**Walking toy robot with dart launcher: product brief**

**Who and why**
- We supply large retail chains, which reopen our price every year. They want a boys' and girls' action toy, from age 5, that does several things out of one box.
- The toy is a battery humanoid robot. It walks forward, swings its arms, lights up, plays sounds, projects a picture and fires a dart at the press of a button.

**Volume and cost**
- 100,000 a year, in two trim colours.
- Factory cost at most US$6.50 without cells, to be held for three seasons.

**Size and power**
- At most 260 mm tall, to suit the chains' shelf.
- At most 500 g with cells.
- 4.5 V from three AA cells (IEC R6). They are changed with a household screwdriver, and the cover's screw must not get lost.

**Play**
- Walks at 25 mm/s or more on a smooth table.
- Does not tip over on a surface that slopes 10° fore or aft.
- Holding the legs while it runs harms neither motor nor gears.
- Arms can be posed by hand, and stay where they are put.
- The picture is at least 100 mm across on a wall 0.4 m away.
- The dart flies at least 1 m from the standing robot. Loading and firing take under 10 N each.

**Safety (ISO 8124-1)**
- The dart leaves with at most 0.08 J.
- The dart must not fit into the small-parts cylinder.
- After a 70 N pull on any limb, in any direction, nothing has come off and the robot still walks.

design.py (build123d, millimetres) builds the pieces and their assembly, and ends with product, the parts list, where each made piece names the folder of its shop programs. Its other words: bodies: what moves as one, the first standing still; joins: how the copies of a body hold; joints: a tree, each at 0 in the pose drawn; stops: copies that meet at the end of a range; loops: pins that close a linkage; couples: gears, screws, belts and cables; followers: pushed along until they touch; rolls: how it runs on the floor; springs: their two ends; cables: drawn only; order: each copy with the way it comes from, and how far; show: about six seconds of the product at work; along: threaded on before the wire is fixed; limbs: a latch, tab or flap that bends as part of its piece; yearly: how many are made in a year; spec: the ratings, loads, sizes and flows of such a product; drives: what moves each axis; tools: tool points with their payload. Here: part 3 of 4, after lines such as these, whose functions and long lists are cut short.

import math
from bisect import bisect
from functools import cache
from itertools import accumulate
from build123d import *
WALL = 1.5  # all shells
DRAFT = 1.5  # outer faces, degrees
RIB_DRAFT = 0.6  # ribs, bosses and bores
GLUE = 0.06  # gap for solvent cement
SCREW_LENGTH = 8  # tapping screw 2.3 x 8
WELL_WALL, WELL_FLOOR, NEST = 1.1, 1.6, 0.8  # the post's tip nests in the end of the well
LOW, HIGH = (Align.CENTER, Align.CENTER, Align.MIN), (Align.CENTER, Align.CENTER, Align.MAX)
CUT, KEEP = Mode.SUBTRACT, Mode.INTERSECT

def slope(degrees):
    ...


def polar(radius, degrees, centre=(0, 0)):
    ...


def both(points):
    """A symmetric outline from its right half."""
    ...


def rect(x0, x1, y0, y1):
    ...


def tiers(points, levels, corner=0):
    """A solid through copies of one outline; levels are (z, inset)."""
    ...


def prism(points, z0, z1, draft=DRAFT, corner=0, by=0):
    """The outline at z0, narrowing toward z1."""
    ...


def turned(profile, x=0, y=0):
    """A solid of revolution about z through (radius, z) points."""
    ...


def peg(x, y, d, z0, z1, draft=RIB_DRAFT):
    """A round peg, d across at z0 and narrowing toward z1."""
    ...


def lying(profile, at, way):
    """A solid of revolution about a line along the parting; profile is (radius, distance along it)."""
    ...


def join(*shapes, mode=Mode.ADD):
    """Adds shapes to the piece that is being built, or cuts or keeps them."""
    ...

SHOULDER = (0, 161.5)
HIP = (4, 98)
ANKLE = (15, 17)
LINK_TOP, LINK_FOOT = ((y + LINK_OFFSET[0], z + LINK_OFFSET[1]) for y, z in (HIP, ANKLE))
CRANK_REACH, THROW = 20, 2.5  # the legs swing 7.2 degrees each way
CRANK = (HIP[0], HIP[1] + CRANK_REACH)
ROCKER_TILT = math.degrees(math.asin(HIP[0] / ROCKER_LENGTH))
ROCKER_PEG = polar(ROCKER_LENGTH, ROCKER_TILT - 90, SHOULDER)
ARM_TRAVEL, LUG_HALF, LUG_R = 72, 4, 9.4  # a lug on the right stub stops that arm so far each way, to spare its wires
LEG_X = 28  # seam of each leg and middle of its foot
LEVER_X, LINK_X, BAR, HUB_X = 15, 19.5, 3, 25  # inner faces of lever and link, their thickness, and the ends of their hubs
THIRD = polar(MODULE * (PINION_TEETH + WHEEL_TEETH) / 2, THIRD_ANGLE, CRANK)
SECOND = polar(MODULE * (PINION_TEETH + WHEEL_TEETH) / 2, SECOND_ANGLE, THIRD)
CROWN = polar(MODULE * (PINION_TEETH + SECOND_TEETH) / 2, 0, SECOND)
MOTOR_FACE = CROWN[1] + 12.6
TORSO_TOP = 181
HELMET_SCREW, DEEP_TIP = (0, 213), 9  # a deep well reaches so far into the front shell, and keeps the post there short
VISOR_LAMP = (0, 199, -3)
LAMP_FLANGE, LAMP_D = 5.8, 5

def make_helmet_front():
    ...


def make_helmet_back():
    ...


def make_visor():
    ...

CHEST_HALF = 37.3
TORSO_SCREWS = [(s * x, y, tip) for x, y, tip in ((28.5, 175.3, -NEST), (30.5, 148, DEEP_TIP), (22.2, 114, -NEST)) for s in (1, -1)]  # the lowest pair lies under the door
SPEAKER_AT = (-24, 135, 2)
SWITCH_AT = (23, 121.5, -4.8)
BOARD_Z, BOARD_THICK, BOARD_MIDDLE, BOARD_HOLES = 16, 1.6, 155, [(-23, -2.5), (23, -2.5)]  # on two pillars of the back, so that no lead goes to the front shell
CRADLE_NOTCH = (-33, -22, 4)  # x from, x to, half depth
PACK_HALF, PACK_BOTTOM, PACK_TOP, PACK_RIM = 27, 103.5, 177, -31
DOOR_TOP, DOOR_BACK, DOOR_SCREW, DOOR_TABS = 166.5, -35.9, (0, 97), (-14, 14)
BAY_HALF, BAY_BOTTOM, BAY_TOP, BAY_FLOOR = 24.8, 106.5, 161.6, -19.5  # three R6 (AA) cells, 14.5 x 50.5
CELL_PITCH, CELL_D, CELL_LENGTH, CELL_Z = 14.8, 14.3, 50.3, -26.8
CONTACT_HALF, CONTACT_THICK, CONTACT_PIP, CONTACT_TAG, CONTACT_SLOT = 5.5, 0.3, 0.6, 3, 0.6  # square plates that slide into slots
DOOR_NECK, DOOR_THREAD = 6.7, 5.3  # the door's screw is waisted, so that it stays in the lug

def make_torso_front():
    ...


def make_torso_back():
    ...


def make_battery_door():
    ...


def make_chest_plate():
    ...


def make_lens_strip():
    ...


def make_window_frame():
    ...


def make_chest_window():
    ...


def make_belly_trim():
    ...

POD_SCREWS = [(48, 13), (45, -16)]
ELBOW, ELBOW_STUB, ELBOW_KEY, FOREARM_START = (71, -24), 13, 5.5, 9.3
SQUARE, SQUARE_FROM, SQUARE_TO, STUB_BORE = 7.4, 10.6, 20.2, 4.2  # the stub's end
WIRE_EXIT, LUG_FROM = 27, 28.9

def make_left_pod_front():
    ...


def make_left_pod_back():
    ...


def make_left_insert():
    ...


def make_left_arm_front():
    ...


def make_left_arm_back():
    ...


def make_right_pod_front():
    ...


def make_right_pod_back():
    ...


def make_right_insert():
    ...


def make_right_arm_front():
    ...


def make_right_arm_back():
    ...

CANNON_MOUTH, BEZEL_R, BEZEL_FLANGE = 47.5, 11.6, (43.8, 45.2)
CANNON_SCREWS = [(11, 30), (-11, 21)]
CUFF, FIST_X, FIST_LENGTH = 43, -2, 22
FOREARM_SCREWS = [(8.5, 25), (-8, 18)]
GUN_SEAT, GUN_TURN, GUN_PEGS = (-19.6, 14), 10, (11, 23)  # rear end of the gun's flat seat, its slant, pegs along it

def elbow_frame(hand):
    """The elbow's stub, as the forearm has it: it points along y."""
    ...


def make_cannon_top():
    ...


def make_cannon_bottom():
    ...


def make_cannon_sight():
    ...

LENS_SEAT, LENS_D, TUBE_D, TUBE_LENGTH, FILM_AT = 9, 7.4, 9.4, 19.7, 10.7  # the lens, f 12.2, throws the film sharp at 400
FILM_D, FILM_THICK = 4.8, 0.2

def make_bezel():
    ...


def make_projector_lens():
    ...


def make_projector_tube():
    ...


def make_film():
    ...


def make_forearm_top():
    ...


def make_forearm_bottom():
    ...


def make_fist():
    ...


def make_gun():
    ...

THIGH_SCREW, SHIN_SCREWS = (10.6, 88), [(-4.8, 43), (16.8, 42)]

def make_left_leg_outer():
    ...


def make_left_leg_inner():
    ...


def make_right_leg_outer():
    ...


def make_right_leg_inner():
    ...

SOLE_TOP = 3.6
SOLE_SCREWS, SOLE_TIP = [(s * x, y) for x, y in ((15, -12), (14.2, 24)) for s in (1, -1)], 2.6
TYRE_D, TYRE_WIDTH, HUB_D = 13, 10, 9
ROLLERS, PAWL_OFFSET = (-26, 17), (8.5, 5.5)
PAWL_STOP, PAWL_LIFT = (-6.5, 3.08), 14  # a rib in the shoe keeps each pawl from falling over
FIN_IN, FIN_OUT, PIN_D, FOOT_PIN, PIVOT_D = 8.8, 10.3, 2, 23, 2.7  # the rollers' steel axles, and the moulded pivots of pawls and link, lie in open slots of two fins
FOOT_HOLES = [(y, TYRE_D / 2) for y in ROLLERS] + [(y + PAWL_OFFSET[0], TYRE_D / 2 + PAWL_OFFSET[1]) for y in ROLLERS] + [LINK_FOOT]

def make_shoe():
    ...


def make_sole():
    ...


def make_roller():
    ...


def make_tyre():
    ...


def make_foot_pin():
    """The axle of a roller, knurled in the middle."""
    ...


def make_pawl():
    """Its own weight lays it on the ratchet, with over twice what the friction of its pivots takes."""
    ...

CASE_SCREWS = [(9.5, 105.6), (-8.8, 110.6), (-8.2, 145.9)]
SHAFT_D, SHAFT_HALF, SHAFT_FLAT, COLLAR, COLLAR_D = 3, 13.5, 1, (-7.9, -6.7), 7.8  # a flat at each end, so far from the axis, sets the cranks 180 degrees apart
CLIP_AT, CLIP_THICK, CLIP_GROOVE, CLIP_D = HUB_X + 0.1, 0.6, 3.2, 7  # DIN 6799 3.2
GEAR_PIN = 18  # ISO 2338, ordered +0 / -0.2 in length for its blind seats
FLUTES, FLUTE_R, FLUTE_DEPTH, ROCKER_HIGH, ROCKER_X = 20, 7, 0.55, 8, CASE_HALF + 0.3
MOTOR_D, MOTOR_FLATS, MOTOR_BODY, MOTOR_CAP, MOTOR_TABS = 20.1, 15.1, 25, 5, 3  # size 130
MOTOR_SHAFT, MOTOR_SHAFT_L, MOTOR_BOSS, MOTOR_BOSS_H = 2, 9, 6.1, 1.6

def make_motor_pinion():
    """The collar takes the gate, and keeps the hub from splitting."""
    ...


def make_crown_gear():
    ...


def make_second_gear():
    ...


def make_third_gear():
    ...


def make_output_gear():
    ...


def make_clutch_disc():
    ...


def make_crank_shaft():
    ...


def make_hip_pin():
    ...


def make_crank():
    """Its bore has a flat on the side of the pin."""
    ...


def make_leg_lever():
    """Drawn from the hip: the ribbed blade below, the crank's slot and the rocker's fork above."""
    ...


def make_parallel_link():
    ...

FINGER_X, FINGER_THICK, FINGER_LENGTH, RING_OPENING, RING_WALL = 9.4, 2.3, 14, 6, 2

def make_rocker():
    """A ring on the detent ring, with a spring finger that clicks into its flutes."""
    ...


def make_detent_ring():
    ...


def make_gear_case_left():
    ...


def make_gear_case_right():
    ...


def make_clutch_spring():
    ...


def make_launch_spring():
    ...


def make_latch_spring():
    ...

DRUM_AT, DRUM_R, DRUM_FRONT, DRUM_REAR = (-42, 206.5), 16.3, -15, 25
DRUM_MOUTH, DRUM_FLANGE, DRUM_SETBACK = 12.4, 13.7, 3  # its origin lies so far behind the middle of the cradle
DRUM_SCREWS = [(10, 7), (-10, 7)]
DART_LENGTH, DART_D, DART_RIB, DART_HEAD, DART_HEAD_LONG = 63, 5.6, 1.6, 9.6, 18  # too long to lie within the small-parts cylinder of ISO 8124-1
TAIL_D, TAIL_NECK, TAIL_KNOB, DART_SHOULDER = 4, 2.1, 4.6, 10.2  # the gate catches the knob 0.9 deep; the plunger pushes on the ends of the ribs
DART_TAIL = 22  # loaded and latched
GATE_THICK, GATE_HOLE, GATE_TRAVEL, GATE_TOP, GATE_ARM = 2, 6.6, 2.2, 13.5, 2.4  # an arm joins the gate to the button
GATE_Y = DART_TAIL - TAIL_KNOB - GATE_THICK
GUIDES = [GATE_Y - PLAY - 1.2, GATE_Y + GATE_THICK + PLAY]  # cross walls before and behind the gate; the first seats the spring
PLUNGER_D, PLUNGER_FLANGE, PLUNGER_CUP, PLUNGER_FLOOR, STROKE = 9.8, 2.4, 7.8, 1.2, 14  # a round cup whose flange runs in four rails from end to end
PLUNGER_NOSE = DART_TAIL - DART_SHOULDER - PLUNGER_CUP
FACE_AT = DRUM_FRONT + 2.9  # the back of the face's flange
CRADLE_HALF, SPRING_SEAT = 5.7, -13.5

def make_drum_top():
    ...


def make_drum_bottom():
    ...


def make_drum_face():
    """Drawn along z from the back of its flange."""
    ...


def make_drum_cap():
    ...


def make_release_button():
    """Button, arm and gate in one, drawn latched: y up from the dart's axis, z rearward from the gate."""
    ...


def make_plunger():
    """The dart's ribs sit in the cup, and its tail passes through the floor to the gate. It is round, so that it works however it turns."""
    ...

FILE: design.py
def make_dart():
    """Drawn along y from its tail to its tip: knob, neck, a shank of four ribs, collar and finned head."""
    r, head = DART_D / 2, DART_LENGTH - DART_HEAD_LONG
    with BuildPart() as dart:
        join(lying([(0, 0), (0.6, 0.03), (TAIL_D / 2, 2.6), (TAIL_D / 2, TAIL_KNOB - 0.05), (TAIL_NECK / 2, TAIL_KNOB), (TAIL_NECK / 2, 7.6), (1.6, 9.4), (1.6, head - 2.4), (r, head - 1.6), (r, head - 0.6), (2, head + 1),
                    (2, DART_LENGTH - 2), (1.8, DART_LENGTH - 0.9), (1.1, DART_LENGTH - 0.25), (0, DART_LENGTH)], (0, 0, 0), (0, 1, 0)))
        for plane in (Plane.XY, Plane.ZY):
            with BuildSketch(plane):
                with Locations((0, (head + DART_LENGTH) / 2 - 0.2)):
                    Ellipse(DART_HEAD / 2, DART_HEAD_LONG / 2)
                with Locations((0, DART_SHOULDER)):
                    Rectangle(DART_D - 0.3, head - 1 - DART_SHOULDER, align=(Align.CENTER, Align.MIN))
            extrude(amount=DART_RIB / 2, both=True)
    return dart.part


def make_cradle():
    """Drawn like the torso, from the drum's axis."""
    x0, x1, deep = CRADLE_NOTCH
    here = lambda points: [(x - DRUM_AT[0], y - DRUM_AT[1]) for x, y in points]
    bar = lambda points, z: tiers(here(points), [(-z, z * slope(RIB_DRAFT)), (0, 0), (z, z * slope(RIB_DRAFT))])
    seat = TORSO_TOP + 1.55
    r = DRUM_R + GLUE
    with BuildPart() as cradle:
        join(Solid.revolve(Face(Wire.make_polygon([(r + 0.1, 0, -CRADLE_HALF), (r + 2.1, 0, -CRADLE_HALF), (r + 2.3, 0, 0), (r + 2.1, 0, CRADLE_HALF), (r + 0.1, 0, CRADLE_HALF), (r, 0, 0)])), 117, Axis.Z).rotate(Axis.Z, 211.5))
        for s in (1, -1):  # a hook at each tip
            arc = lambda points: [polar(radius, 270 + s * turn, DRUM_AT) for radius, turn in points]
            join(bar(arc([(r + 1, 38), (r + 2.2, 38), (r + 3.7, 45), (r + 3.7, 55), (r + 2.8, 58.6), (r + 1, 58.6)]), CRADLE_HALF - 0.2))
            join(*[prism(here(arc([(r + 1.3, 46), (r + 2.4, 46), (r + 2.4, 54), (r + 1.3, 54)])), 4 * way, 7 * way, -DRAFT) for way in (1, -1)], mode=CUT)
        join(bar([(-39.5, 188.8), (-36.6, 184.4), (-36.6, seat), (-20.5, seat), (-20.5, seat + 1.3), (-23.5, seat + 1.3), (-30.5, 193), (-31.7, 192), (-25.5, seat + 1.4), (-35, seat + 1.4), (-35, 185), (-37.7, 189.3)], 5))  # strut
        join(bar([(-38.5, 188.9), (-35.8, 184.6), (-35.8, seat + 0.6), (-24.2, seat + 0.6), (-31.1, 192.6), (-35, 190.5)], 0.9))  # its web
        join(bar([(x0, seat + 0.5), (x0, 178), (x0 - 1.2, 178), (x0 - 1.2, 176.7), (x0 + 1.1, 176.7), (x0 + 2.4, 179.8), (x1 - 2.2, 179.8), (x1 - 2.2, 178), (x1, 178), (x1, seat + 0.5)], deep))  # foot, hooked under the outer edge
        join(bar(rect(x1 - 2.4, x1 + 2.5, 176.8, 178.9), 6.5), prism(here(rect(x0 + 2, x1 - 0.2, TORSO_TOP - 0.05, seat + 0.6)), -3, -6, RIB_DRAFT))  # bar under the torso's top, and heel on it
    return cradle.part


# ---------------------------------------------------------------- electrics

BOARD_SIZE, BOARD_HOLE = (53, 26), 2.7
SOCKETS, SOCKET_ROW, SOCKET_PITCH = {"projector": -18.5, "speaker": -10.5, "visor": -2.5, "motor": 6, "supply": 16.5}, 9.7, 1.25  # along the board's top edge, mouths up
LAMP_LEADS, LAMP_POLES = ("projector", "visor"), 2  # alike in pin-out and resistor
POLES = dict.fromkeys(LAMP_LEADS, LAMP_POLES) | {"speaker": 3, "motor": 4, "supply": 5}  # the count keys each lead to its socket; poles 1 and 2 are wired


def make_board():
    with BuildPart() as board:
        with BuildSketch():
            Rectangle(*BOARD_SIZE)
            with Locations(*BOARD_HOLES):
                Circle(BOARD_HOLE / 2, mode=CUT)
        extrude(amount=BOARD_THICK)
    return board.part


def make_switch_knob():
    wide, thick = SLIDE_SWITCH_LEVER_X, SLIDE_SWITCH_LEVER_Y
    with BuildPart() as knob:
        join(tiers(rect(-1.95, 1.95, -1.65, 1.65), [(0, 0), (6.4, 0.1), (6.8, 0.5)]), prism(rect(-6.9, -1, -1.55, 1.55), 0, 1.05))  # the shutter lies behind the torso's wall and keeps it in
        join(prism(rect(-wide / 2, wide / 2, -thick / 2, thick / 2), -1, 3.4, 0, by=0.01), mode=CUT)
    return knob.part


# ---------------------------------------------------------------- bought parts

SLIDE_SWITCH_L = 8.5  # body length along the travel
SLIDE_SWITCH_W = 3.7  # body width
SLIDE_SWITCH_H = 3.5  # body height, along the lever
SLIDE_SWITCH_TURN = 90  # the lever is at a right angle to the pins
SLIDE_SWITCH_MID = 1.85  # from the pins' roots to the body's middle
SLIDE_SWITCH_LEVER = 4  # how far the lever stands out
SLIDE_SWITCH_LEVER_X = 2  # lever size along the travel
SLIDE_SWITCH_LEVER_Y = 1.5  # lever size across
SLIDE_SWITCH_TRAVEL = 2  # travel from one position to the next
SLIDE_SWITCH_WAYS = 2  # positions
SLIDE_SWITCH_PINS = [[-2.5, 0], [0, 0], [2.5, 0]]  # pins' places
SLIDE_SWITCH_PIN = 0.6  # pin width


def make_slide_switch_body():
    run = SLIDE_SWITCH_TRAVEL * (SLIDE_SWITCH_WAYS - 1)
    with BuildPart() as body:
        with Locations(Location((0, 0, SLIDE_SWITCH_MID), (SLIDE_SWITCH_TURN, 0, 0))):
            Box(SLIDE_SWITCH_L - 0.4, SLIDE_SWITCH_W - 0.4, SLIDE_SWITCH_H)  # base
            with Locations((0, 0, 0.4)):
                Box(SLIDE_SWITCH_L, SLIDE_SWITCH_W, SLIDE_SWITCH_H - 0.8)  # steel frame folded round it
            with Locations((0, 0, SLIDE_SWITCH_H / 2)):
                Box(SLIDE_SWITCH_LEVER_X + run + 0.2, SLIDE_SWITCH_LEVER_Y + 0.2, 2, mode=CUT)
        with Locations(*[(x, y, -1.2) for x, y in SLIDE_SWITCH_PINS]):
            Box(SLIDE_SWITCH_PIN, 0.4, 4)
    return body.part


def make_slide_switch_lever():
    with BuildPart() as lever:  # drawn at the -x end of its travel
        with Locations(Location((-SLIDE_SWITCH_TRAVEL * (SLIDE_SWITCH_WAYS - 1) / 2, 0, SLIDE_SWITCH_MID), (SLIDE_SWITCH_TURN, 0, 0))):
            with Locations((0, 0, SLIDE_SWITCH_H / 2 - 0.95)):
                Box(SLIDE_SWITCH_LEVER_X, SLIDE_SWITCH_LEVER_Y, SLIDE_SWITCH_LEVER + 0.95, align=LOW)
    return lever.part


def make_motor():
    with BuildPart() as motor:
        for d, top, long in ((MOTOR_D, 0, MOTOR_BODY - MOTOR_CAP), (MOTOR_D - 1, MOTOR_CAP - MOTOR_BODY, MOTOR_CAP)):  # can and end cap
            with BuildSketch(Plane.XY.offset(top)):
                Circle(d / 2)
                Rectangle(d + 1, MOTOR_FLATS + d - MOTOR_D, mode=KEEP)
            extrude(amount=-long)
        Cylinder(MOTOR_BOSS / 2, MOTOR_BOSS_H, align=LOW)
        Cylinder(MOTOR_SHAFT / 2 + 0.02, 2 * MOTOR_BOSS_H + 2, mode=CUT)
        with Locations((0, 0, -MOTOR_BODY)):
            Cylinder(MOTOR_BOSS / 2, MOTOR_TABS / 2, align=HIGH)
        with Locations((-6.6, 0, -MOTOR_BODY), (6.6, 0, -MOTOR_BODY)):
            Box(0.4, 2, MOTOR_TABS, align=HIGH)
    return motor.part


def make_motor_shaft():
    with BuildPart() as shaft:
        with Locations((0, 0, -MOTOR_BOSS_H - 0.9)):
            Cylinder(MOTOR_SHAFT / 2, MOTOR_SHAFT_L + MOTOR_BOSS_H + 0.9, align=LOW)
        chamfer(shaft.edges().group_by(Axis.Z)[-1], 0.2)
    return shaft.part


SPEAKER_D = 28  # outside diameter
SPEAKER_H = 5  # depth over all
SPEAKER_RIM = 2  # width of the gasket on the rim
SPEAKER_RIM_H = 0.6  # gasket thickness
SPEAKER_TRAY = 2.6  # basket depth, rim to floor
SPEAKER_FLOOR = 22  # diameter of the basket's floor
SPEAKER_CUP = 13.5  # magnet cup diameter
SPEAKER_VENT = 2.2  # vents in the floor


def make_speaker_basket():
    a, b, g = SPEAKER_D / 2 - SPEAKER_RIM - 0.8, SPEAKER_FLOOR / 2, -SPEAKER_RIM_H
    with BuildPart() as basket:
        with BuildSketch(Plane.XZ):  # 0.5 mm sheet, pressed to a tray with a flat rim
            with BuildLine():
                Polyline((0, -SPEAKER_TRAY), (b, -SPEAKER_TRAY), (a, g), (SPEAKER_D / 2, g), (SPEAKER_D / 2, g - 0.5), (a + 0.5, g - 0.5), (b + 0.4, -SPEAKER_TRAY - 0.5), (0, -SPEAKER_TRAY - 0.5), close=True)
            make_face()
        revolve(axis=Axis.Z)
        with PolarLocations((SPEAKER_CUP + SPEAKER_FLOOR) / 4, 6):
            Cylinder(SPEAKER_VENT / 2, 100, mode=CUT)
        with Locations((0, 0, -SPEAKER_H)):
            Cylinder(SPEAKER_CUP / 2, SPEAKER_H - SPEAKER_TRAY, align=LOW)  # the magnet in its cup
        fillet(basket.edges().group_by(Axis.Z)[0], 0.5)
    return basket.part


def make_speaker_cone():
    a, g, c = SPEAKER_D / 2 - SPEAKER_RIM, -SPEAKER_RIM_H, SPEAKER_CUP * 0.36
    roll, low = 0.07 * SPEAKER_D, -SPEAKER_TRAY + 0.6
    with BuildPart() as cone:
        with BuildSketch(Plane.XZ):  # rim, roll, cone and dome: one curve drawn twice, 0.25 mm apart
            with BuildLine():
                for up in (0, 0.25):
                    Line((a - 0.02, g + up), (a - 0.8, g + up))
                    ThreePointArc((a - 0.8, g + up), (a - 0.8 - roll / 2, g + up + 0.1 * roll), (a - 0.8 - roll, g + up))
                    Line((a - 0.8 - roll, g + up), (c, low + up))
                    ThreePointArc((c, low + up), (c / 2, low + up + 0.19 * c), (0, low + up + 0.25 * c))
                Line((a - 0.02, g), (a - 0.02, g + 0.25))
                Line((0, low + 0.25 * c), (0, low + 0.25 * c + 0.25))
            make_face()
        revolve(axis=Axis.Z)
    return cone.part


def make_speaker_gasket():
    with BuildPart() as gasket:
        Cylinder(SPEAKER_D / 2, SPEAKER_RIM_H, align=HIGH)
        Cylinder(SPEAKER_D / 2 - SPEAKER_RIM, SPEAKER_RIM_H, align=HIGH, mode=CUT)
    return gasket.part


def make_speaker_terminals():
    wide = (SPEAKER_FLOOR - SPEAKER_CUP) / 2 - 0.6
    with BuildPart() as terminals:
        with Locations((0, -(SPEAKER_FLOOR + SPEAKER_CUP) / 4, -SPEAKER_TRAY - 0.5)):
            Box(SPEAKER_CUP * 0.38, wide, 0.6, align=HIGH)
        with Locations((-SPEAKER_CUP * 0.1, -(SPEAKER_FLOOR + SPEAKER_CUP) / 4, -SPEAKER_TRAY - 1.1), (SPEAKER_CUP * 0.1, -(SPEAKER_FLOOR + SPEAKER_CUP) / 4, -SPEAKER_TRAY - 1.1)):
            Cylinder(min(wide, SPEAKER_CUP * 0.2) * 0.4, 0.2, align=HIGH)  # solder
    return terminals.part


def make_lamp():
    with BuildPart() as lamp:
        Cylinder(LAMP_FLANGE / 2, 1, align=LOW)
        Cylinder(LAMP_D / 2, 6.1, align=LOW)
        with Locations((0, 0, 6.1)):
            Sphere(LAMP_D / 2)
        Box(3, 0.5, 4, align=HIGH)
    return lamp.part


SOCKET_BODY, SOCKET_HIGH = (2.25, -1.6, 2.45), 4.25  # JST GH, side entry
PLUG_BODY, PLUG_EARS, PLUG_LOW, PLUG_HIGH = (1.25, -0.4, 5.3), (1.8, 4.3, 5.3), 0.6, 3.3
PLUG_LATCH = rect(-0.8, 0.8, 0.7, 1.6)


def gh_plan(poles, beyond, y0, y1):
    """The outline of a housing that reaches so far beyond its outer poles."""
    wide = (poles - 1) * SOCKET_PITCH / 2 + beyond
    return rect(-wide, wide, y0, y1)


def gh_socket(poles):
    with BuildPart() as socket:
        join(prism(gh_plan(poles, *SOCKET_BODY), 0, SOCKET_HIGH, 0))
        join(prism(gh_plan(poles, *PLUG_BODY), PLUG_LOW - 0.03, PLUG_HIGH + 0.03, 0, by=-0.03), prism(PLUG_LATCH, PLUG_HIGH - 1, SOCKET_HIGH + 1, 0, by=-0.05), mode=CUT)
        join(prism(rect(-0.4, 0.4, -1, 2.45), PLUG_LOW - 0.3, PLUG_LOW + 0.4, 0))  # key
    return socket.part


def gh_plug(poles):
    with BuildPart() as plug:
        join(*[prism(gh_plan(poles, *plan), PLUG_LOW, PLUG_HIGH, 0) for plan in (PLUG_BODY, PLUG_EARS)])  # with ears for the fingers
        join(Solid.extrude(Face(Wire.make_polygon([(-0.8, y, PLUG_HIGH + z) for y, z in ((0.7, -0.2), (0.7, 0), (1.6, 0.35), (1.6, -0.2))])), (1.6, 0, 0)))  # latch
        join(prism(rect(-0.45, 0.45, -1, 2.6), 0, PLUG_LOW + 0.45, 0), mode=CUT)  # keyway
    return plug.part


def make_socket():
    return gh_socket(LAMP_POLES)


def make_plug():
    return gh_plug(LAMP_POLES)


def make_speaker_socket():
    return gh_socket(POLES["speaker"])


def make_speaker_plug():
    return gh_plug(POLES["speaker"])


def make_motor_socket():
    return gh_socket(POLES["motor"])


def make_motor_plug():
    return gh_plug(POLES["motor"])


def make_supply_socket():
    return gh_socket(POLES["supply"])


def make_supply_plug():
    return gh_plug(POLES["supply"])


CELL_SPRING = BAY_TOP - BAY_BOTTOM - CELL_LENGTH - 2 * CONTACT_THICK - CONTACT_PIP  # fitted; it is 8 long when free


def contact(pip=None, coil=None):
    """A bought plate for AA cells, barbed at its edges: a pip for a plus pole and a crimped conical spring for a minus pole, at those x. A single plate has a tag."""
    spots = [x for x in (pip, coil) if x is not None]
    wide, top = max(spots) + CONTACT_HALF, CONTACT_THICK + CELL_SPRING
    with BuildPart() as plate:
        with BuildSketch():
            Polygon(*both([(wide - 0.5, -CONTACT_HALF), (wide, -4), (wide + 0.07, -3), (wide + 0.07, 3), (wide, 4), (wide - 0.5, CONTACT_HALF)]), align=None)
            if len(spots) == 1:
                Rectangle(CONTACT_TAG, BAY_FLOOR - CELL_Z + WALL + 2.5, align=(Align.CENTER, Align.MAX))
        extrude(amount=CONTACT_THICK)
        join(*[tiers(rect(s * (wide - 0.9), s * wide, -4.5, 2), [(CONTACT_THICK / 2, 0), (CONTACT_SLOT + 0.05, 0.1)]) for s in (1, -1)])  # raised barbs
        if pip is not None:
            join(peg(pip, 0, 4.6, CONTACT_THICK / 2, CONTACT_THICK + CONTACT_PIP, 30))
        if coil is not None:
            join(turned([(3, CONTACT_THICK / 2), (3.5, CONTACT_THICK / 2), (2.3, top), (1.8, top)], coil))
    return plate.part


def make_bridge_contact():
    return contact(-CELL_PITCH / 2, CELL_PITCH / 2)


def make_plus_contact():
    return contact(pip=0)


def make_minus_contact():
    return contact(coil=0)


def make_lead_sleeve():
    with BuildPart() as sleeve:
        Cylinder(STUB_BORE / 2 - GLUE, 9, align=LOW)
        Cylinder(1.05, 9, align=LOW, mode=CUT)
    return sleeve.part


def make_cell():
    r = CELL_D / 2
    with BuildPart() as cell:
        join(turned([(0, 0), (r - 0.4, 0), (r, 0.5), (r, 48.6), (r - 0.4, 49.1), (2.55, 49.1), (2.55, CELL_LENGTH), (0, CELL_LENGTH)]))
    return cell.part


def tapping_screw(shank):
    with BuildPart() as screw:
        join(turned([*shank, (2.2, 0), (2.2, 1.1), (1.45, 1.9), (0, 1.9)]))
        with Locations((0, 0, 1.9)):
            Box(2.3, 0.5, 1, align=HIGH, mode=CUT)
            Box(0.5, 2.3, 1, align=HIGH, mode=CUT)
    return screw.part


def make_screw():
    return tapping_screw([(0, -SCREW_LENGTH), (0.25, -SCREW_LENGTH), (1.15, 1.84 - SCREW_LENGTH), (1.15, 0)])


def make_door_screw():
    tip = -DOOR_NECK - DOOR_THREAD
    return tapping_screw([(0, tip), (0.8, tip), (1.15, tip + 0.6), (1.15, -DOOR_NECK), (0.8, -DOOR_NECK), (0.8, 0)])


def make_gear_pin():
    with BuildPart() as pin:
        Cylinder(PIN_D / 2, GEAR_PIN, align=LOW)
        chamfer(pin.edges().filter_by(GeomType.CIRCLE), 0.2)
    return pin.part


def make_clip():
    with BuildPart() as clip:
        with BuildSketch():
            Circle(CLIP_D / 2)
            Circle(CLIP_GROOVE / 2, mode=CUT)
            Polygon((1.35, 0), (1.5, -3.7), (-1.5, -3.7), (-1.35, 0), align=None, mode=CUT)
        extrude(amount=CLIP_THICK)
    return clip.part


# ---------------------------------------------------------------- places

LEFT, RIGHT = 1, -1
SIDES = {LEFT: "left", RIGHT: "right"}
CLICKS = {LEFT: 0, RIGHT: 1}  # how far each arm is set down from its rocker
ARM_ANGLE = {s: ROCKER_TILT + CLICKS[s] * 360 / FLUTES for s in SIDES}
UPRIGHT = Location(Plane.XZ)


def across(x, y=0, z=0, side=LEFT, turn=0):
    """For a piece whose own z points out to that side, turned about the product's x."""
    return Location((x, y, z), (turn, 0, 0)) * Location(Plane((0, 0, 0), x_dir=(0, side, 0), z_dir=(side, 0, 0)))


def facing(at, way, x_dir=(1, 0, 0)):
    return Location(Plane(at, x_dir=x_dir, z_dir=way))


def screwed(frame, spots, tip, side):
    """Screws on the floors of wells."""
    return [frame * facing((x, y, tip + side * WELL_FLOOR), (0, 0, side)) for x, y in spots]


def spot(frame, *point):
    return [round(v, 3) for v in (frame * Location(point)).position]


def heading(frame, *way):
    return [round(v, 4) for v in (frame * Location(way)).position - frame.position]


DRIVE = across(0)
ARM = {s: Location((0, *SHOULDER), (ARM_ANGLE[s], 0, 0)) * UPRIGHT for s in SIDES}
HAND = {s: ARM[s] * facing((s * ELBOW[0], ELBOW[1], FOREARM_START), (0, 1, 0), (-1, 0, 0)) * elbow_frame(s).inverse() for s in SIDES}
BEZEL = HAND[RIGHT] * facing((0, BEZEL_FLANGE[0], 0), (0, 1, 0))
FILM_Z = LENS_SEAT - 1 - FILM_AT
FIST_AT = HAND[LEFT] * facing((FIST_X, CUFF - 1.6, 0), (0, 1, 0), (-1, 0, 0))
GUN_AT = HAND[LEFT] * Location((*GUN_SEAT, 0), (0, 0, -GUN_TURN)) * facing((0, 0, 0), (-1, 0, 0), (0, 0, 1))
LEG_AT = {s: across(s * LEG_X) for s in SIDES}
FOOT = {s: Location((s * LEG_X, 0, SOLE_TOP)) for s in SIDES}
DRUM = Location((DRUM_AT[0], DRUM_SETBACK, DRUM_AT[1]))
MOTOR_AT = facing((0, CROWN[0], MOTOR_FACE), (0, 0, -1), (0, 1, 0))
BOARD_AT = UPRIGHT * Location((0, BOARD_MIDDLE, BOARD_Z))
SWITCH = UPRIGHT * facing(SWITCH_AT, (1, 0, 0), (0, 0, -1))
SWITCH_UNIT = SWITCH * facing((0, SLIDE_SWITCH_MID, 0), (0, -1, 0), (-1, 0, 0))
SPEAKER = UPRIGHT * facing(SPEAKER_AT, (-1, 0, 0), (0, 0, -1))
LINK_TILT = math.degrees(math.atan2(ANKLE[0] - HIP[0], HIP[1] - ANKLE[1]))
CELLS = [(CELL_PITCH, 1), (0, -1), (-CELL_PITCH, 1)]  # x, and the way its plus points


def in_bay(x, way, out):
    """At a cell's axis, so far from the end wall that its minus faces."""
    return facing((x, -CELL_Z, (BAY_BOTTOM if way > 0 else BAY_TOP) + way * out), (0, 0, way))


def on_wall(x, way):
    """A contact on the lower (1) or upper (-1) wall of the bay; its y points out of the bay."""
    return facing((x, -CELL_Z, BAY_BOTTOM if way > 0 else BAY_TOP), (0, 0, way), (way, 0, 0))


SOCKET_AT = {name: BOARD_AT * Location((x, SOCKET_ROW, BOARD_THICK)) for name, x in SOCKETS.items()}


if __name__ == "__main__":
    screw, foot_pin, gear_pin, clip, hip_pin, lamp = make_screw(), make_foot_pin(), make_gear_pin(), make_clip(), make_hip_pin(), make_lamp()
    shoe, sole, roller, tyre, pawl = make_shoe(), make_sole(), make_roller(), make_tyre(), make_pawl()
    crank, lever, link, rocker, ring = make_crank(), make_leg_lever(), make_parallel_link(), make_rocker(), make_detent_ring()
    cell, bridge, socket, plug = make_cell(), make_bridge_contact(), make_socket(), make_plug()
    assembly = Compound(children=[
        UPRIGHT * make_torso_front(),  # Torso front-1
        UPRIGHT * make_torso_back(),  # Torso back-1
        UPRIGHT * make_battery_door(),  # Battery door-1
        UPRIGHT * make_chest_plate(),  # Chest plate-1
        UPRIGHT * make_lens_strip(),  # Lens strip-1
        UPRIGHT * make_window_frame(),  # Window frame-1
        UPRIGHT * make_chest_window(),  # Chest window-1
        UPRIGHT * make_belly_trim(),  # Belly trim-1
        UPRIGHT * make_helmet_front(),  # Helmet front-1
        UPRIGHT * make_helmet_back(),  # Helmet back-1
        UPRIGHT * make_visor(),  # Visor-1
        ARM[LEFT] * make_left_pod_front(),  # Left pod front-1
        ARM[LEFT] * make_left_pod_back(),  # Left pod back-1
        ARM[LEFT] * make_left_insert(),  # Left insert-1
        ARM[LEFT] * make_left_arm_front(),  # Left arm front-1
        ARM[LEFT] * make_left_arm_back(),  # Left arm back-1
        HAND[LEFT] * make_forearm_top(),  # Forearm top-1
        HAND[LEFT] * make_forearm_bottom(),  # Forearm bottom-1
        FIST_AT * make_fist(),  # Fist-1
        GUN_AT * make_gun(),  # Gun-1
        ARM[RIGHT] * make_right_pod_front(),  # Right pod front-1
        ARM[RIGHT] * make_right_pod_back(),  # Right pod back-1
        ARM[RIGHT] * make_right_insert(),  # Right insert-1
        ARM[RIGHT] * make_right_arm_front(),  # Right arm front-1
        ARM[RIGHT] * make_right_arm_back(),  # Right arm back-1
        HAND[RIGHT] * make_cannon_top(),  # Cannon top-1
        HAND[RIGHT] * make_cannon_bottom(),  # Cannon bottom-1
        HAND[RIGHT] * make_cannon_sight(),  # Cannon sight-1
        BEZEL * make_bezel(),  # Bezel-1
        BEZEL * Location((0, 0, LENS_SEAT - 1)) * make_projector_lens(),  # Projector lens-1
        BEZEL * Location((0, 0, LENS_SEAT - 1 - TUBE_LENGTH)) * make_projector_tube(),  # Projector tube-1
        BEZEL * Location((0, 0, FILM_Z - FILM_THICK)) * make_film(),  # Film-1
        BEZEL * Location((0, 0, FILM_Z - FILM_THICK - 8.6)) * lamp,  # Lamp-1
        ARM[RIGHT] * facing((-WIRE_EXIT - 3, 0, 0), (-1, 0, 0), (0, 1, 0)) * make_lead_sleeve(),  # Lead sleeve-1
        UPRIGHT * Location(VISOR_LAMP) * lamp,  # Lamp-2
        LEG_AT[LEFT] * make_left_leg_outer(),  # Left leg outer-1
        LEG_AT[LEFT] * make_left_leg_inner(),  # Left leg inner-1
        LEG_AT[RIGHT] * make_right_leg_outer(),  # Right leg outer-1
        LEG_AT[RIGHT] * make_right_leg_inner(),  # Right leg inner-1
        *[FOOT[s] * shoe for s in SIDES],  # Shoe
        *[FOOT[s] * sole for s in SIDES],  # Sole
        *[across(s * LEG_X, y, TYRE_D / 2) * roller for s in SIDES for y in ROLLERS],  # Roller
        *[across(s * LEG_X, y, TYRE_D / 2) * tyre for s in SIDES for y in ROLLERS],  # Tyre
        *[across(s * LEG_X, *at) * pawl for s in SIDES for at in FOOT_HOLES[2:4]],  # Pawl
        *[across(s * LEG_X - FOOT_PIN / 2, y, TYRE_D / 2) * foot_pin for s in SIDES for y in ROLLERS],  # Foot pin
        DRIVE * make_gear_case_left(),  # Gear case left-1
        DRIVE * make_gear_case_right(),  # Gear case right-1
        MOTOR_AT * make_motor(),  # Motor-1
        MOTOR_AT * make_motor_shaft(),  # Motor shaft-1
        MOTOR_AT * Location((0, 0, MOTOR_SHAFT_L - 4.7)) * make_motor_pinion(),  # Motor pinion-1
        across(0, *CROWN) * make_crown_gear(),  # Crown gear-1
        across(0, *SECOND) * make_second_gear(),  # Second gear-1
        across(0, *THIRD) * make_third_gear(),  # Third gear-1
        *[across(-GEAR_PIN / 2, *at) * gear_pin for at in (CROWN, SECOND, THIRD)],  # Gear pin
        across(0, *CRANK) * make_output_gear(),  # Output gear-1
        across(0, *CRANK) * make_clutch_disc(),  # Clutch disc-1
        across(COLLAR[1], *CRANK) * make_clutch_spring(),  # Clutch spring-1
        across(0, *CRANK) * make_crank_shaft(),  # Crank shaft-1
        *[across(0, *CRANK, s, 90 - 90 * s) * crank for s in SIDES],  # Crank
        *[across(0, *at) * hip_pin for at in (HIP, LINK_TOP)],  # Hip pin
        *[across(s * CLIP_AT, *at, s) * clip for s in SIDES for at in (HIP, LINK_TOP)],  # Clip
        *[across(s * LEVER_X, *HIP, s) * lever for s in SIDES],  # Leg lever
        *[across(s * (LINK_X + BAR / 2), *LINK_TOP, s, LINK_TILT) * link for s in SIDES],  # Parallel link
        *[across(s * ROCKER_X, *SHOULDER, s, ROCKER_TILT) * rocker for s in SIDES],  # Rocker
        *[across(s * ROCKER_X, *SHOULDER, s, ARM_ANGLE[s] + 45 * s) * ring for s in SIDES],  # Detent ring
        UPRIGHT * Location(DRUM_AT) * make_cradle(),  # Cradle-1
        DRUM * make_drum_top(),  # Drum top-1
        DRUM * make_drum_bottom(),  # Drum bottom-1
        DRUM * facing((0, FACE_AT, 0), (0, -1, 0)) * make_drum_face(),  # Drum face-1
        DRUM * facing((0, DRUM_REAR - 2.9, 0), (0, 1, 0)) * make_drum_cap(),  # Drum cap-1
        DRUM * facing((0, GATE_Y, 0), (0, 1, 0), (-1, 0, 0)) * make_release_button(),  # Release button-1
        DRUM * Location((0, GATE_Y + 1, SPRING_SEAT)) * make_latch_spring(),  # Latch spring-1
        DRUM * facing((0, PLUNGER_NOSE, 0), (0, 1, 0)) * make_plunger(),  # Plunger-1
        DRUM * facing((0, PLUNGER_NOSE + PLUNGER_FLANGE, 0), (0, 1, 0)) * make_launch_spring(),  # Launch spring-1
        DRUM * Location((0, DART_TAIL, 0), (0, 0, 180)) * make_dart(),  # Dart-1
        BOARD_AT * make_board(),  # Board-1
        *[SOCKET_AT[name] * socket for name in LAMP_LEADS],  # Socket
        *[SOCKET_AT[name] * plug for name in LAMP_LEADS],  # Plug
        SOCKET_AT["speaker"] * make_speaker_socket(),  # Speaker socket-1
        SOCKET_AT["speaker"] * make_speaker_plug(),  # Speaker plug-1
        SOCKET_AT["motor"] * make_motor_socket(),  # Motor socket-1
        SOCKET_AT["motor"] * make_motor_plug(),  # Motor plug-1
        SOCKET_AT["supply"] * make_supply_socket(),  # Supply socket-1
        SOCKET_AT["supply"] * make_supply_plug(),  # Supply plug-1
        SPEAKER * make_speaker_basket(),  # Speaker basket-1

        SPEAKER * make_speaker_cone(),  # Speaker cone-1
        SPEAKER * make_speaker_gasket(),  # Speaker gasket-1
        SPEAKER * make_speaker_terminals(),  # Speaker terminals-1
        SWITCH_UNIT * make_slide_switch_body(),  # Switch body-1
        SWITCH_UNIT * make_slide_switch_lever(),  # Switch lever-1
        SWITCH * Location((SLIDE_SWITCH_TRAVEL / 2, 0, SLIDE_SWITCH_H / 2 + SLIDE_SWITCH_LEVER - 3.4)) * make_switch_knob(),  # Switch knob-1
        *[on_wall(way * CELL_PITCH / 2, way) * Rot(0, 0, 90 - 90 * way) * bridge for way in (1, -1)],  # Bridge contact
        on_wall(CELL_PITCH, -1) * make_plus_contact(),  # Plus contact-1
        on_wall(-CELL_PITCH, 1) * make_minus_contact(),  # Minus contact-1
        *[in_bay(x, way, CONTACT_THICK + CELL_SPRING) * cell for x, way in CELLS],  # Cell
        *[at * screw for x, y, tip in TORSO_SCREWS for at in screwed(UPRIGHT, [(x, y)], tip, -1)],  # Torso screw
        *[at * screw for at in screwed(UPRIGHT, [HELMET_SCREW], DEEP_TIP, -1)],  # Helmet screw
        UPRIGHT * facing((*DOOR_SCREW, PACK_RIM - WALL), (0, 0, -1)) * make_door_screw(),  # Door screw-1
        *[BOARD_AT * Location((x, y, BOARD_THICK)) * screw for x, y in BOARD_HOLES],  # Board screw
        *[at * screw for s in SIDES for at in screwed(ARM[s], [(s * x, y) for x, y in POD_SCREWS], -NEST, -1)],  # Pod screw
        *[at * screw for s, spots in ((LEFT, FOREARM_SCREWS), (RIGHT, CANNON_SCREWS)) for at in screwed(HAND[s], spots, -NEST, -1)],  # Forearm screw
        *[at * screw for s in SIDES for at in screwed(LEG_AT[s], [THIGH_SCREW], s * NEST, s) + screwed(LEG_AT[s], SHIN_SCREWS, -s * NEST, -s)],  # Leg screw
        *[at * screw for s in SIDES for at in screwed(FOOT[s], SOLE_SCREWS, SOLE_TIP, -1)],  # Sole screw
        *[at * screw for at in screwed(DRIVE, CASE_SCREWS, 1, 1)],  # Case screw
        *[at * screw for at in screwed(DRUM, DRUM_SCREWS, -NEST, -1)],  # Drum screw
    ])


# ---------------------------------------------------------------- product

WHITE, BLACK, BLUE, NATURAL = "#eef0f4 plastic", "black plastic", "#24509c plastic", "#f2efe4 plastic"
MADE = {
    ("ABS", WHITE): ["Torso front", "Torso back", "Battery door", "Window frame", "Helmet front", "Helmet back", "Left pod front", "Left pod back", "Right pod front", "Right pod back", "Forearm top", "Forearm bottom",
                     "Fist", "Cannon top", "Cannon bottom", "Left leg outer", "Left leg inner", "Right leg outer", "Right leg inner", "Shoe", "Sole", "Cradle"],
    ("ABS", BLACK): ["Left insert", "Right insert", "Gun", "Cannon sight", "Bezel", "Projector tube", "Drum top", "Drum bottom", "Drum face", "Drum cap"],
    ("ABS", "silver paint"): ["Chest plate", "Left arm front", "Left arm back", "Right arm front", "Right arm back"],  # sprayed outside only; the cement goes on bare ABS
    ("ABS", BLUE): ["Belly trim"],
    ("ABS", "#c0281e plastic"): ["Switch knob"],
    ("PS", "#6fa8e0 plastic"): ["Lens strip"],  # metallic and opaque: ornaments, not lamps
    ("PC", "#0c0c10 plastic"): ["Visor", "Chest window"],  # smoked
    ("acrylic", "#c8401a plastic"): ["Projector lens"],  # tinted
    ("acetal (POM)", NATURAL): ["Gear case left", "Gear case right", "Parallel link", "Motor pinion", "Second gear", "Output gear", "Crank", "Rocker", "Roller", "Plunger"],
    ("PA6", NATURAL): ["Crown gear", "Third gear", "Clutch disc", "Detent ring", "Pawl"],
    ("PA66+PA6I-GF50", NATURAL): ["Leg lever"],  # partly aromatic, and strong when moist
    ("acetal (POM)", BLACK): ["Release button"],
    ("PP", BLACK): ["Dart"],
    ("TPE", "black rubber"): ["Tyre"],
    ("PET", "clear"): ["Film"],
    ("cold-heading steel C10C", "zinc steel"): ["Crank shaft", "Foot pin"],
    ("alloy steel 34CrMo4", "steel"): ["Hip pin"],  # hardened and tempered to yield at 1,100 MPa; oiled, not plated
    ("spring steel", "steel"): ["Clutch spring", "Launch spring", "Latch spring"],
    ("FR4", "green"): ["Board"],
}
MOTOR, SLIDE_SWITCH = "small brushed DC motor 130, 6 V, 12500 rpm", "slide switch SPDT, 8.5 x 3.7, 2 mm travel, lever 4, right angle"
LOUDSPEAKER = "small loudspeaker 28 x 5, 32 ohm, 0.25 W"
CONNECTORS = [("Socket", "Plug", LAMP_POLES), *[(f"{name} socket", f"{name} plug", POLES[name.lower()]) for name in ("Speaker", "Motor", "Supply")]]
BOUGHT = {
    **{f"{name} screw": {"bought": "TAPPING 2.3x8"} for name in ("Torso", "Helmet", "Board", "Pod", "Forearm", "Leg", "Sole", "Case", "Drum")},
    "Gear pin": {"bought": f"ISO2338 2x{GEAR_PIN}"},
    "Door screw": {"bought": "captive tapping screw 2.3 x 12, waisted shank", "material": "steel", "finish": "zinc steel", "grams": 0.45,
                   "threads": [{"male": True, "d": 2.3, "pitch": -1, "from": [0, 0, -DOOR_NECK], "to": [0, 0, -DOOR_NECK - DOOR_THREAD]}]},
    "Clip": {"bought": f"DIN6799 {CLIP_GROOVE}"},
    **{name: {"bought": f"holder contact {2 * CONTACT_HALF:g} x {CONTACT_THICK}, {kind}", "material": "spring steel", "finish": "nickel", "grams": grams}  # for AA cells
       for name, kind, grams in (("Bridge contact", "double plate with pip and spring", 0.8), ("Plus contact", "plate with pip and tag", 0.3), ("Minus contact", "plate with spring and tag", 0.5))},
    **{name: {"bought": f"JST GH socket SM{poles:02}B-GHS-TB, {poles} poles, 1 A", "material": "PA6", "finish": NATURAL, "grams": round(0.05 * poles, 2)} for name, _, poles in CONNECTORS},
    **{name: {"bought": f"JST GH plug GHR-{poles:02}V-S with crimp contacts, {poles} poles, 1 A", "material": "PA6", "finish": NATURAL, "grams": round(0.03 * poles, 2)} for _, name, poles in CONNECTORS},
    "Cell": {"bought": "CELL AA", "grams": 23},
    "Lamp": {"bought": "LED 5"},
    "Lead sleeve": {"bought": "PVC sleeving 4 x 2, 9 long", "material": "PVC", "finish": BLACK, "grams": 0.1},  # the projector's leads are cemented in it
    "Motor": {"bought": MOTOR, "material": "steel", "finish": "zinc steel", "grams": 16.6},
    "Motor shaft": {"bought": MOTOR, "material": "steel", "finish": "steel", "grams": 0.27},
    "Speaker basket": {"bought": LOUDSPEAKER, "material": "zinc steel", "finish": "zinc steel", "grams": 5.2},
    "Speaker cone": {"bought": LOUDSPEAKER, "material": "paper or polyester film", "finish": "black", "grams": 0.16, "flexible": True},
    "Speaker gasket": {"bought": LOUDSPEAKER, "material": "grey board", "finish": "grey", "grams": 0.08},
    "Speaker terminals": {"bought": LOUDSPEAKER, "material": "epoxy board with solder pads", "finish": "green", "grams": 0.03},
    "Switch body": {"bought": SLIDE_SWITCH, "material": "zinc steel", "finish": "zinc steel", "grams": 0.24},
    "Switch lever": {"bought": SLIDE_SWITCH, "material": "acetal (POM)", "finish": BLACK, "grams": 0.04},
}
PIECES = {name: {"folder": name.lower().replace(" ", "_"), "material": material, "finish": finish} for (material, finish), names in MADE.items() for name in names} | BOUGHT


def one(*names):
    return [f"{name}-1" for name in names]


def own(name, side, count=1):
    """The copies of a piece that belong to one side; the left ones come first."""
    return [f"{name}-{k + 1 + count * (side == RIGHT)}" for k in range(count)]


def every(name, count):
    return own(name, LEFT, count)


def hinge(name, on, at, x=0, **more):
    return {"name": name, "type": "hinge", "on": on, "moves": name, "at": [x, *at], "axis": [1, 0, 0], **more}


def slide(name, at, axis, span, **more):
    return {"name": name, "type": "slide", "on": "torso", "moves": name, "at": at, "axis": axis, "range": span, **more}


def put(copies, way=None, travel=30):
    return {"put": copies} if way is None else {"put": copies, "from": list(way), "travel": travel}


def group(name, *steps):
    return {"group": name, "steps": list(steps)}


def moved(frame, *ways):
    return [heading(frame, *way) for way in ways]


UP, DOWN, FRONT, REAR = (0, 0, 1), (0, 0, -1), (0, -1, 0), (0, 1, 0)
OUT = {s: (s, 0, 0) for s in SIDES}
PLUNGER_SLACK = GUIDES[0] - PLUNGER_NOSE - PLUNGER_CUP - PLUNGER_FLOOR  # behind its cocked place
FOREARM_COPIES = {LEFT: one("Forearm top", "Forearm bottom", "Fist", "Gun"),
                  RIGHT: one("Cannon top", "Cannon bottom", "Cannon sight", "Bezel", "Projector lens", "Projector tube", "Film", "Lamp", "Lead sleeve")}
bodies = {"torso": one("Torso front"), "rotor": one("Motor shaft", "Motor pinion"), "crown gear": one("Crown gear"), "second gear": one("Second gear"), "third gear": one("Third gear"),
          "crank": one("Crank shaft", "Output gear", "Clutch disc", "Clutch spring") + every("Crank", 2),  # the output gear is loose on the shaft and clicks over the disc when the legs are held
          "button": one("Release button"), "plunger": one("Plunger"), "dart": one("Dart"), "switch": one("Switch lever", "Switch knob")}
joints = [hinge("crank", "torso", CRANK), hinge("third gear", "torso", THIRD), hinge("second gear", "torso", SECOND), hinge("crown gear", "torso", CROWN),
          {"name": "rotor", "type": "hinge", "on": "torso", "moves": "rotor", "at": spot(MOTOR_AT, 0, 0, 0), "axis": [0, 0, 1]},
          slide("switch", spot(SWITCH, 0, 0, 0), [0, -1, 0], [0, SLIDE_SWITCH_TRAVEL], holds_by=one("Switch body", "Switch lever")),
          slide("button", spot(DRUM, 0, GATE_Y, 0), [0, 0, -1], [0, GATE_TRAVEL]),
          slide("dart", spot(DRUM, 0, 0, 0), [0, -1, 0], [0, 150], comes_out=True, after={"button": GATE_TRAVEL}),
          slide("plunger", spot(DRUM, 0, PLUNGER_NOSE, 0), [0, -1, 0], [-PLUNGER_SLACK, STROKE], after={"button": GATE_TRAVEL, "dart": 150})]
stops = [{"joint": "button", "at": 0, "between": one("Release button", "Drum top")}, {"joint": "button", "at": GATE_TRAVEL, "between": one("Release button", "Drum bottom")},
         {"joint": "plunger", "at": STROKE, "between": one("Plunger", "Drum face")}, {"joint": "plunger", "at": -PLUNGER_SLACK, "between": one("Plunger", "Drum bottom")}]
joins = [[*one(name, "Torso front"), "glue"] for name in ("Chest plate", "Lens strip", "Window frame", "Belly trim")]
joins += [[*one(*names), "glue"] for names in (("Chest window", "Window frame"), ("Visor", "Helmet front"), ("Speaker gasket", "Torso back"), ("Cradle", "Drum bottom"), ("Cannon sight", "Cannon top"),
                                                   ("Gun", "Forearm bottom"), ("Projector tube", "Bezel"), ("Lamp", "Projector tube"), ("Lead sleeve", "Right pod back"))]
joins += [[*one(*names), "press"] for names in (("Motor pinion", "Motor shaft"), ("Clutch disc", "Crank shaft"), ("Switch knob", "Switch lever"))]  # the disc sits on a knurl; the knob's shutter keeps it in
joins += [["Lamp-2", "Helmet back-1", "glue"]]
CONTACTS = every("Bridge contact", 2) + one("Plus contact", "Minus contact")
joins += [[plate, "Torso back-1", "press"] for plate in CONTACTS]  # their barbs bite in the slots
SOCKET_COPIES = every("Socket", len(LAMP_LEADS)) + one("Speaker socket", "Motor socket", "Supply socket")
PLUG_COPIES = every("Plug", len(LAMP_LEADS)) + one("Speaker plug", "Motor plug", "Supply plug")
joins += [[socket, "Board-1", "solder"] for socket in SOCKET_COPIES] + [[*copies, "snap"] for copies in zip(PLUG_COPIES, SOCKET_COPIES)]
loops, limbs, followers, wheels, limb_groups = [], [], [], [], []

for s, side in SIDES.items():
    Side = side.capitalize()
    hip, ankle, link_joint, rocker_joint, shoulder = (f"{side} {name}" for name in ("hip", "ankle", "link", "rocker", "shoulder"))
    rocker_copy, ring_copy = own("Rocker", s) + own("Detent ring", s)
    pod_front, pod_back, insert, arm_front, arm_back, leg_outer, leg_inner = one(*(f"{Side} {name}" for name in ("pod front", "pod back", "insert", "arm front", "arm back", "leg outer", "leg inner")))
    bodies |= {hip: [leg_outer, leg_inner, *own("Leg lever", s), *own("Leg screw", s, 3)], ankle: own("Sole", s) + own("Shoe", s) + own("Sole screw", s, 4),
               link_joint: own("Parallel link", s), rocker_joint: [rocker_copy],
               shoulder: [pod_front, pod_back, insert, arm_front, arm_back, ring_copy, *FOREARM_COPIES[s], *own("Pod screw", s, 2), *own("Forearm screw", s, 2)]}
    arm_span = [way * ARM_TRAVEL - CLICKS[s] * 360 / FLUTES for way in (-1, 1)] * (s == RIGHT)  # the left arm has no wires, and clicks all round
    joints += [hinge(hip, "torso", HIP, s * LEVER_X), hinge(ankle, hip, ANKLE, s * LEG_X), hinge(link_joint, "torso", LINK_TOP, s * LINK_X), hinge(rocker_joint, "torso", SHOULDER, s * ROCKER_X),
               hinge(shoulder, rocker_joint, SHOULDER, s * CHEST_HALF, holds_by=[f"{side} click", ring_copy]) | ({"range": arm_span} if arm_span else {})]
    stops += [{"joint": shoulder, "at": end, "between": meet} for end, meet in zip(arm_span, ([pod_front, "Torso front-1"], [pod_back, "Torso back-1"]))]
    loops += [{"type": "slot", "between": [hip, "crank"], "at": [s * (LEVER_X + BAR / 2), CRANK[0], CRANK[1] + s * THROW], "axis": [1, 0, 0], "along": [0, 0, 1]},
              {"type": "slot", "between": [hip, rocker_joint], "at": [s * (LEVER_X + BAR / 2), *ROCKER_PEG], "axis": [1, 0, 0], "along": [0, 0, 1]},
              {"between": [link_joint, ankle], "at": [s * (LINK_X + BAR / 2), *LINK_FOOT], "axis": [1, 0, 0]}]
    limbs.append({"name": f"{side} click", "of": rocker_copy, "box": [[RING_OPENING + 0.1, 1 - FINGER_LENGTH, -1], [FINGER_X + FINGER_THICK + 1, 2, ROCKER_HIGH + 1]],
                  "at": spot(across(s * ROCKER_X, *SHOULDER, s, ROCKER_TILT), FINGER_X + FINGER_THICK / 2, 1 - FINGER_LENGTH, ROCKER_HIGH / 2), "axis": [-s, 0, 0], "range": [0, 4]})
    followers.append({"joint": f"{side} click", "between": [f"{side} click", ring_copy], "toward": -1})
    joins += [[insert, pod_front, "glue"], [arm_front, arm_back, "glue"], [*own("Crank", s), "Crank shaft-1", "press"]]
    joins += [[*copies, "snap"] for copies in zip(own("Clip", s, 2), every("Hip pin", 2))]
    for k, (end, roller_copy, tyre_copy, axle, pawl_copy) in enumerate(zip(("toe", "heel"), *[own(name, s, 2) for name in ("Roller", "Tyre", "Foot pin", "Pawl")])):
        wheel, catch = f"{side} {end} roller", f"{side} {end} pawl"
        bodies |= {wheel: [roller_copy, tyre_copy, axle], catch: [pawl_copy]}
        joints += [hinge(wheel, ankle, FOOT_HOLES[k], s * LEG_X), hinge(catch, ankle, FOOT_HOLES[k + 2], s * LEG_X, range=[-PAWL_LIFT, 2])]
        stops.append({"joint": catch, "at": -PAWL_LIFT, "between": [pawl_copy, *own("Shoe", s)]})
        followers.append({"joint": catch, "between": [pawl_copy, roller_copy], "toward": 1})
        joins += [[axle, roller_copy, "press"], [tyre_copy, roller_copy, "press"]]  # the axle is knurled; the tyre is stretched on
        wheels.append([wheel, tyre_copy])
        limb_groups.append(group(wheel, put([roller_copy]), put([axle], OUT[RIGHT], 25), put([tyre_copy], OUT[RIGHT], 20)))
    ahead, behind, over, under = moved(ARM[s], UP, DOWN) + moved(HAND[s], UP, DOWN)
    top, bottom = FOREARM_COPIES[s][:2]
    limb_groups += [
        group(f"{side} foot", put(own("Sole", s)), put([f"@{side} toe roller"], UP), put([f"@{side} heel roller"], UP), put(own("Pawl", s, 2), UP), put(own("Parallel link", s), UP),
              {"put": own("Shoe", s), "path": [[0, 0, 4], [0, HIP[0] - ANKLE[0], HIP[1] - ANKLE[1]], [0, 0, 25]]}, put(own("Sole screw", s, 4), DOWN, 20)),
        group(f"{side} leg", put([leg_inner]), put(own("Leg lever", s), OUT[s]), put([f"@{side} foot"], OUT[s], 50), put([leg_outer], OUT[s], 40),
              put(own("Leg screw", s, 3)[:1], OUT[s]), put(own("Leg screw", s, 3)[1:], OUT[-s])),
        group(f"{side} upper arm", put([arm_back]), put([arm_front], ahead)),
        group(f"{side} arm", put([pod_back]), *[put(one("Lead sleeve"), ahead)] * (s == RIGHT), put([f"@{side} upper arm"], ahead), put([pod_front], ahead, 40), put(own("Pod screw", s, 2), behind), put([insert], ahead, 10),
              {"put": [top], "path": moved(HAND[s], (0, 0, 8.5), (0, 40, 0))}, put(["Fist-1" if s == LEFT else "@projector"], under), put([bottom], under), put(own("Forearm screw", s, 2), under),
              put(one("Gun"), heading(GUN_AT, *UP), 10) if s == LEFT else put(one("Cannon sight"), over, 10), put([ring_copy], OUT[-s], 15), put([rocker_copy], OUT[-s], 15))]

into_bezel = heading(BEZEL, *DOWN)
order = [
    group("motor", put(one("Motor", "Motor shaft")), put(one("Motor pinion"), DOWN, 10)),
    group("clutch", put(one("Crank shaft")), *[put(one(name), OUT[LEFT]) for name in ("Clutch spring", "Output gear", "Clutch disc")]),
    group("slide", put(one("Projector tube")), put(one("Film"), into_bezel, 15), put(one("Lamp"), into_bezel, 15)),
    group("projector", put(one("Bezel")), put(one("Projector lens"), into_bezel, 15), put(["@slide"], into_bezel, 15)),
    *limb_groups,
    group("nape", put(one("Helmet back")), put(["Lamp-2"], FRONT, 15)),
    group("head", put(one("Helmet front")), put(one("Visor"), FRONT), put(["@nape"], REAR), put(one("Helmet screw"), REAR)),
    group("breech", put(one("Plunger")), put(one("Launch spring"), REAR)),
    group("launcher", put(one("Drum bottom")), *[put([copy], UP) for copy in ("Latch spring-1", "@breech", "Release button-1", "Drum face-1", "Drum cap-1", "Drum top-1")], put(every("Drum screw", 2), DOWN), put(one("Cradle"), DOWN, 15)),
    group("window", put(one("Window frame")), put(one("Chest window"), REAR, 10)),
    group("chest", put(one("Torso front")), *[put([copy], FRONT, 15) for copy in ("Chest plate-1", "Belly trim-1", "@window")], put(one("Lens strip"), REAR, 35)),
    group("board", put(one("Board")), put(SOCKET_COPIES, FRONT, 10)),
    group("slide switch", put(one("Switch body", "Switch lever")), put(one("Switch knob"), OUT[LEFT], 10)),
    group("back", put(one("Torso back")), put(CONTACTS, REAR, 20), put(["@slide switch"], FRONT, 30), put(one("Speaker basket", "Speaker cone", "Speaker gasket", "Speaker terminals"), FRONT)),
    put(one("Gear case right")), put(every("Gear pin", 3), OUT[LEFT]), put(every("Hip pin", 2), OUT[LEFT], 50),
    *[put([copy], OUT[LEFT]) for copy in ("Crown gear-1", "@motor", "Second gear-1", "@clutch", "Third gear-1", "Gear case left-1")],
    put(every("Case screw", 3), OUT[LEFT]),
    *[step for s, side in SIDES.items() for step in (put(own("Crank", s), OUT[s], 10), put([f"@{side} arm"], OUT[s], 15), {"put": [f"@{side} leg"], "path": [[s * 13, 0, 0], [0, 0, -70]]}, put(own("Clip", s, 2), UP, 8))],
    put(["@back"], REAR, 60), put(["@launcher"], FRONT, 50), put(["@head"], FRONT, 50),
    put(["@board"], FRONT), put(every("Board screw", 2), FRONT), {"put": PLUG_COPIES, "path": [[0, 0, 4], [0, -20, 0]]}, put(["@chest"], FRONT, 80), put(every("Torso screw", 6), REAR, 45),
    put(every("Cell", 3), REAR), {"put": one("Battery door"), "path": [[0, 0, -2.5], [0, 20, 0]]}, put(one("Door screw"), REAR, 15), put(one("Dart"), FRONT, 50) | {"aside": {"Release button-1": [0, 0, -GATE_TRAVEL]}}]


def lead(colour, *points, d=0.9):
    """A wire through points (body, x, y, z)."""
    spots = [Vector(p[1:]) for p in points]
    ways = [(b - a).normalized() for a, b in zip(spots[:1] + spots, spots[1:] + spots[-1:])]
    return {"d": d, "finish": f"{colour} plastic", "through": [[p[0], [round(v, 2) for v in at], [round(v, 2) for v in way]] for p, at, way in zip(points, spots, ways)]}


def in_torso(*points):
    return [("torso", *p) for p in points]


def to_plug(name, pole):
    """Over the board's top edge, and down into the plug's first (1) or second (-1) pole."""
    return in_torso(*[spot(SOCKET_AT[name], (POLES[name] - 2 + pole) * SOCKET_PITCH / 2, rise, off) for rise, off in ((9, -4.4), (8.9, -1), (7.3, 1.5), (5.3, 2))])


def projector_lead(pole):
    """It runs from the stub to its plug in a loop 40 long, whose ends come at most 30 apart as the arm turns."""
    side, hand = 0.55 * pole, "right shoulder"
    in_arm = [(-ELBOW[0], ELBOW[1], 8), (-ELBOW[0] + 0.8, ELBOW[1] + 3, 1.5), (-68.4, -15, 0), (-64.5, -4.5, 0), (-55, -1, 0), (-44, 0, 0), (-31, 0, 0), (-WIRE_EXIT - 0.3, 2.2, 0), (-WIRE_EXIT, 7, 0)]
    loop = [(-25, -2, 171.3), (-22.5, 3, 172.6), (-18.5, 4.5, 173.6), (-16.5, 0.5, 174), (-16.5, -7, 174)]
    return lead("red" if pole > 0 else "white", (hand, *spot(BEZEL, -1.2 * pole, 0, FILM_Z - 12.8)), (hand, *spot(HAND[RIGHT], -side, 12, 0)),
                *[(hand, *spot(ARM[RIGHT], x + side * (z > 0), y, z + side * (z == 0))) for x, y, z in in_arm], *in_torso(*[(x, y, z + side) for x, y, z in loop]), *to_plug("projector", -pole), d=0.8)


# One rail: 4.5 V from three AA cells, through the slide switch (0.5 A, the only stop), then a 0.35 A resettable fuse and a series diode on the board.
# It takes 0.25 A walking, 0.5 A while the clutch slips and 0.8 A at starting.
# Motor, 0.67 A at stall: transistor Q1, by the pair "motor". Speaker, 0.13 A peak: transistor Q2, by the pair "speaker".
# Lamps, 10 mA each, on the chip's outputs through resistors: the chest's on the board, the visor's by a pair through the neck, the projector's by one through the right shoulder.
# Each pair ends in a keyed plug (1 A), which goes into the board from above before the front shell is put on; that shell carries no lead.
# Only the two lamps' plugs can change places. The supply's is the widest, and enters no other socket.
TAG_END = -CELL_Z - (BAY_FLOOR - CELL_Z + WALL + 2.5)
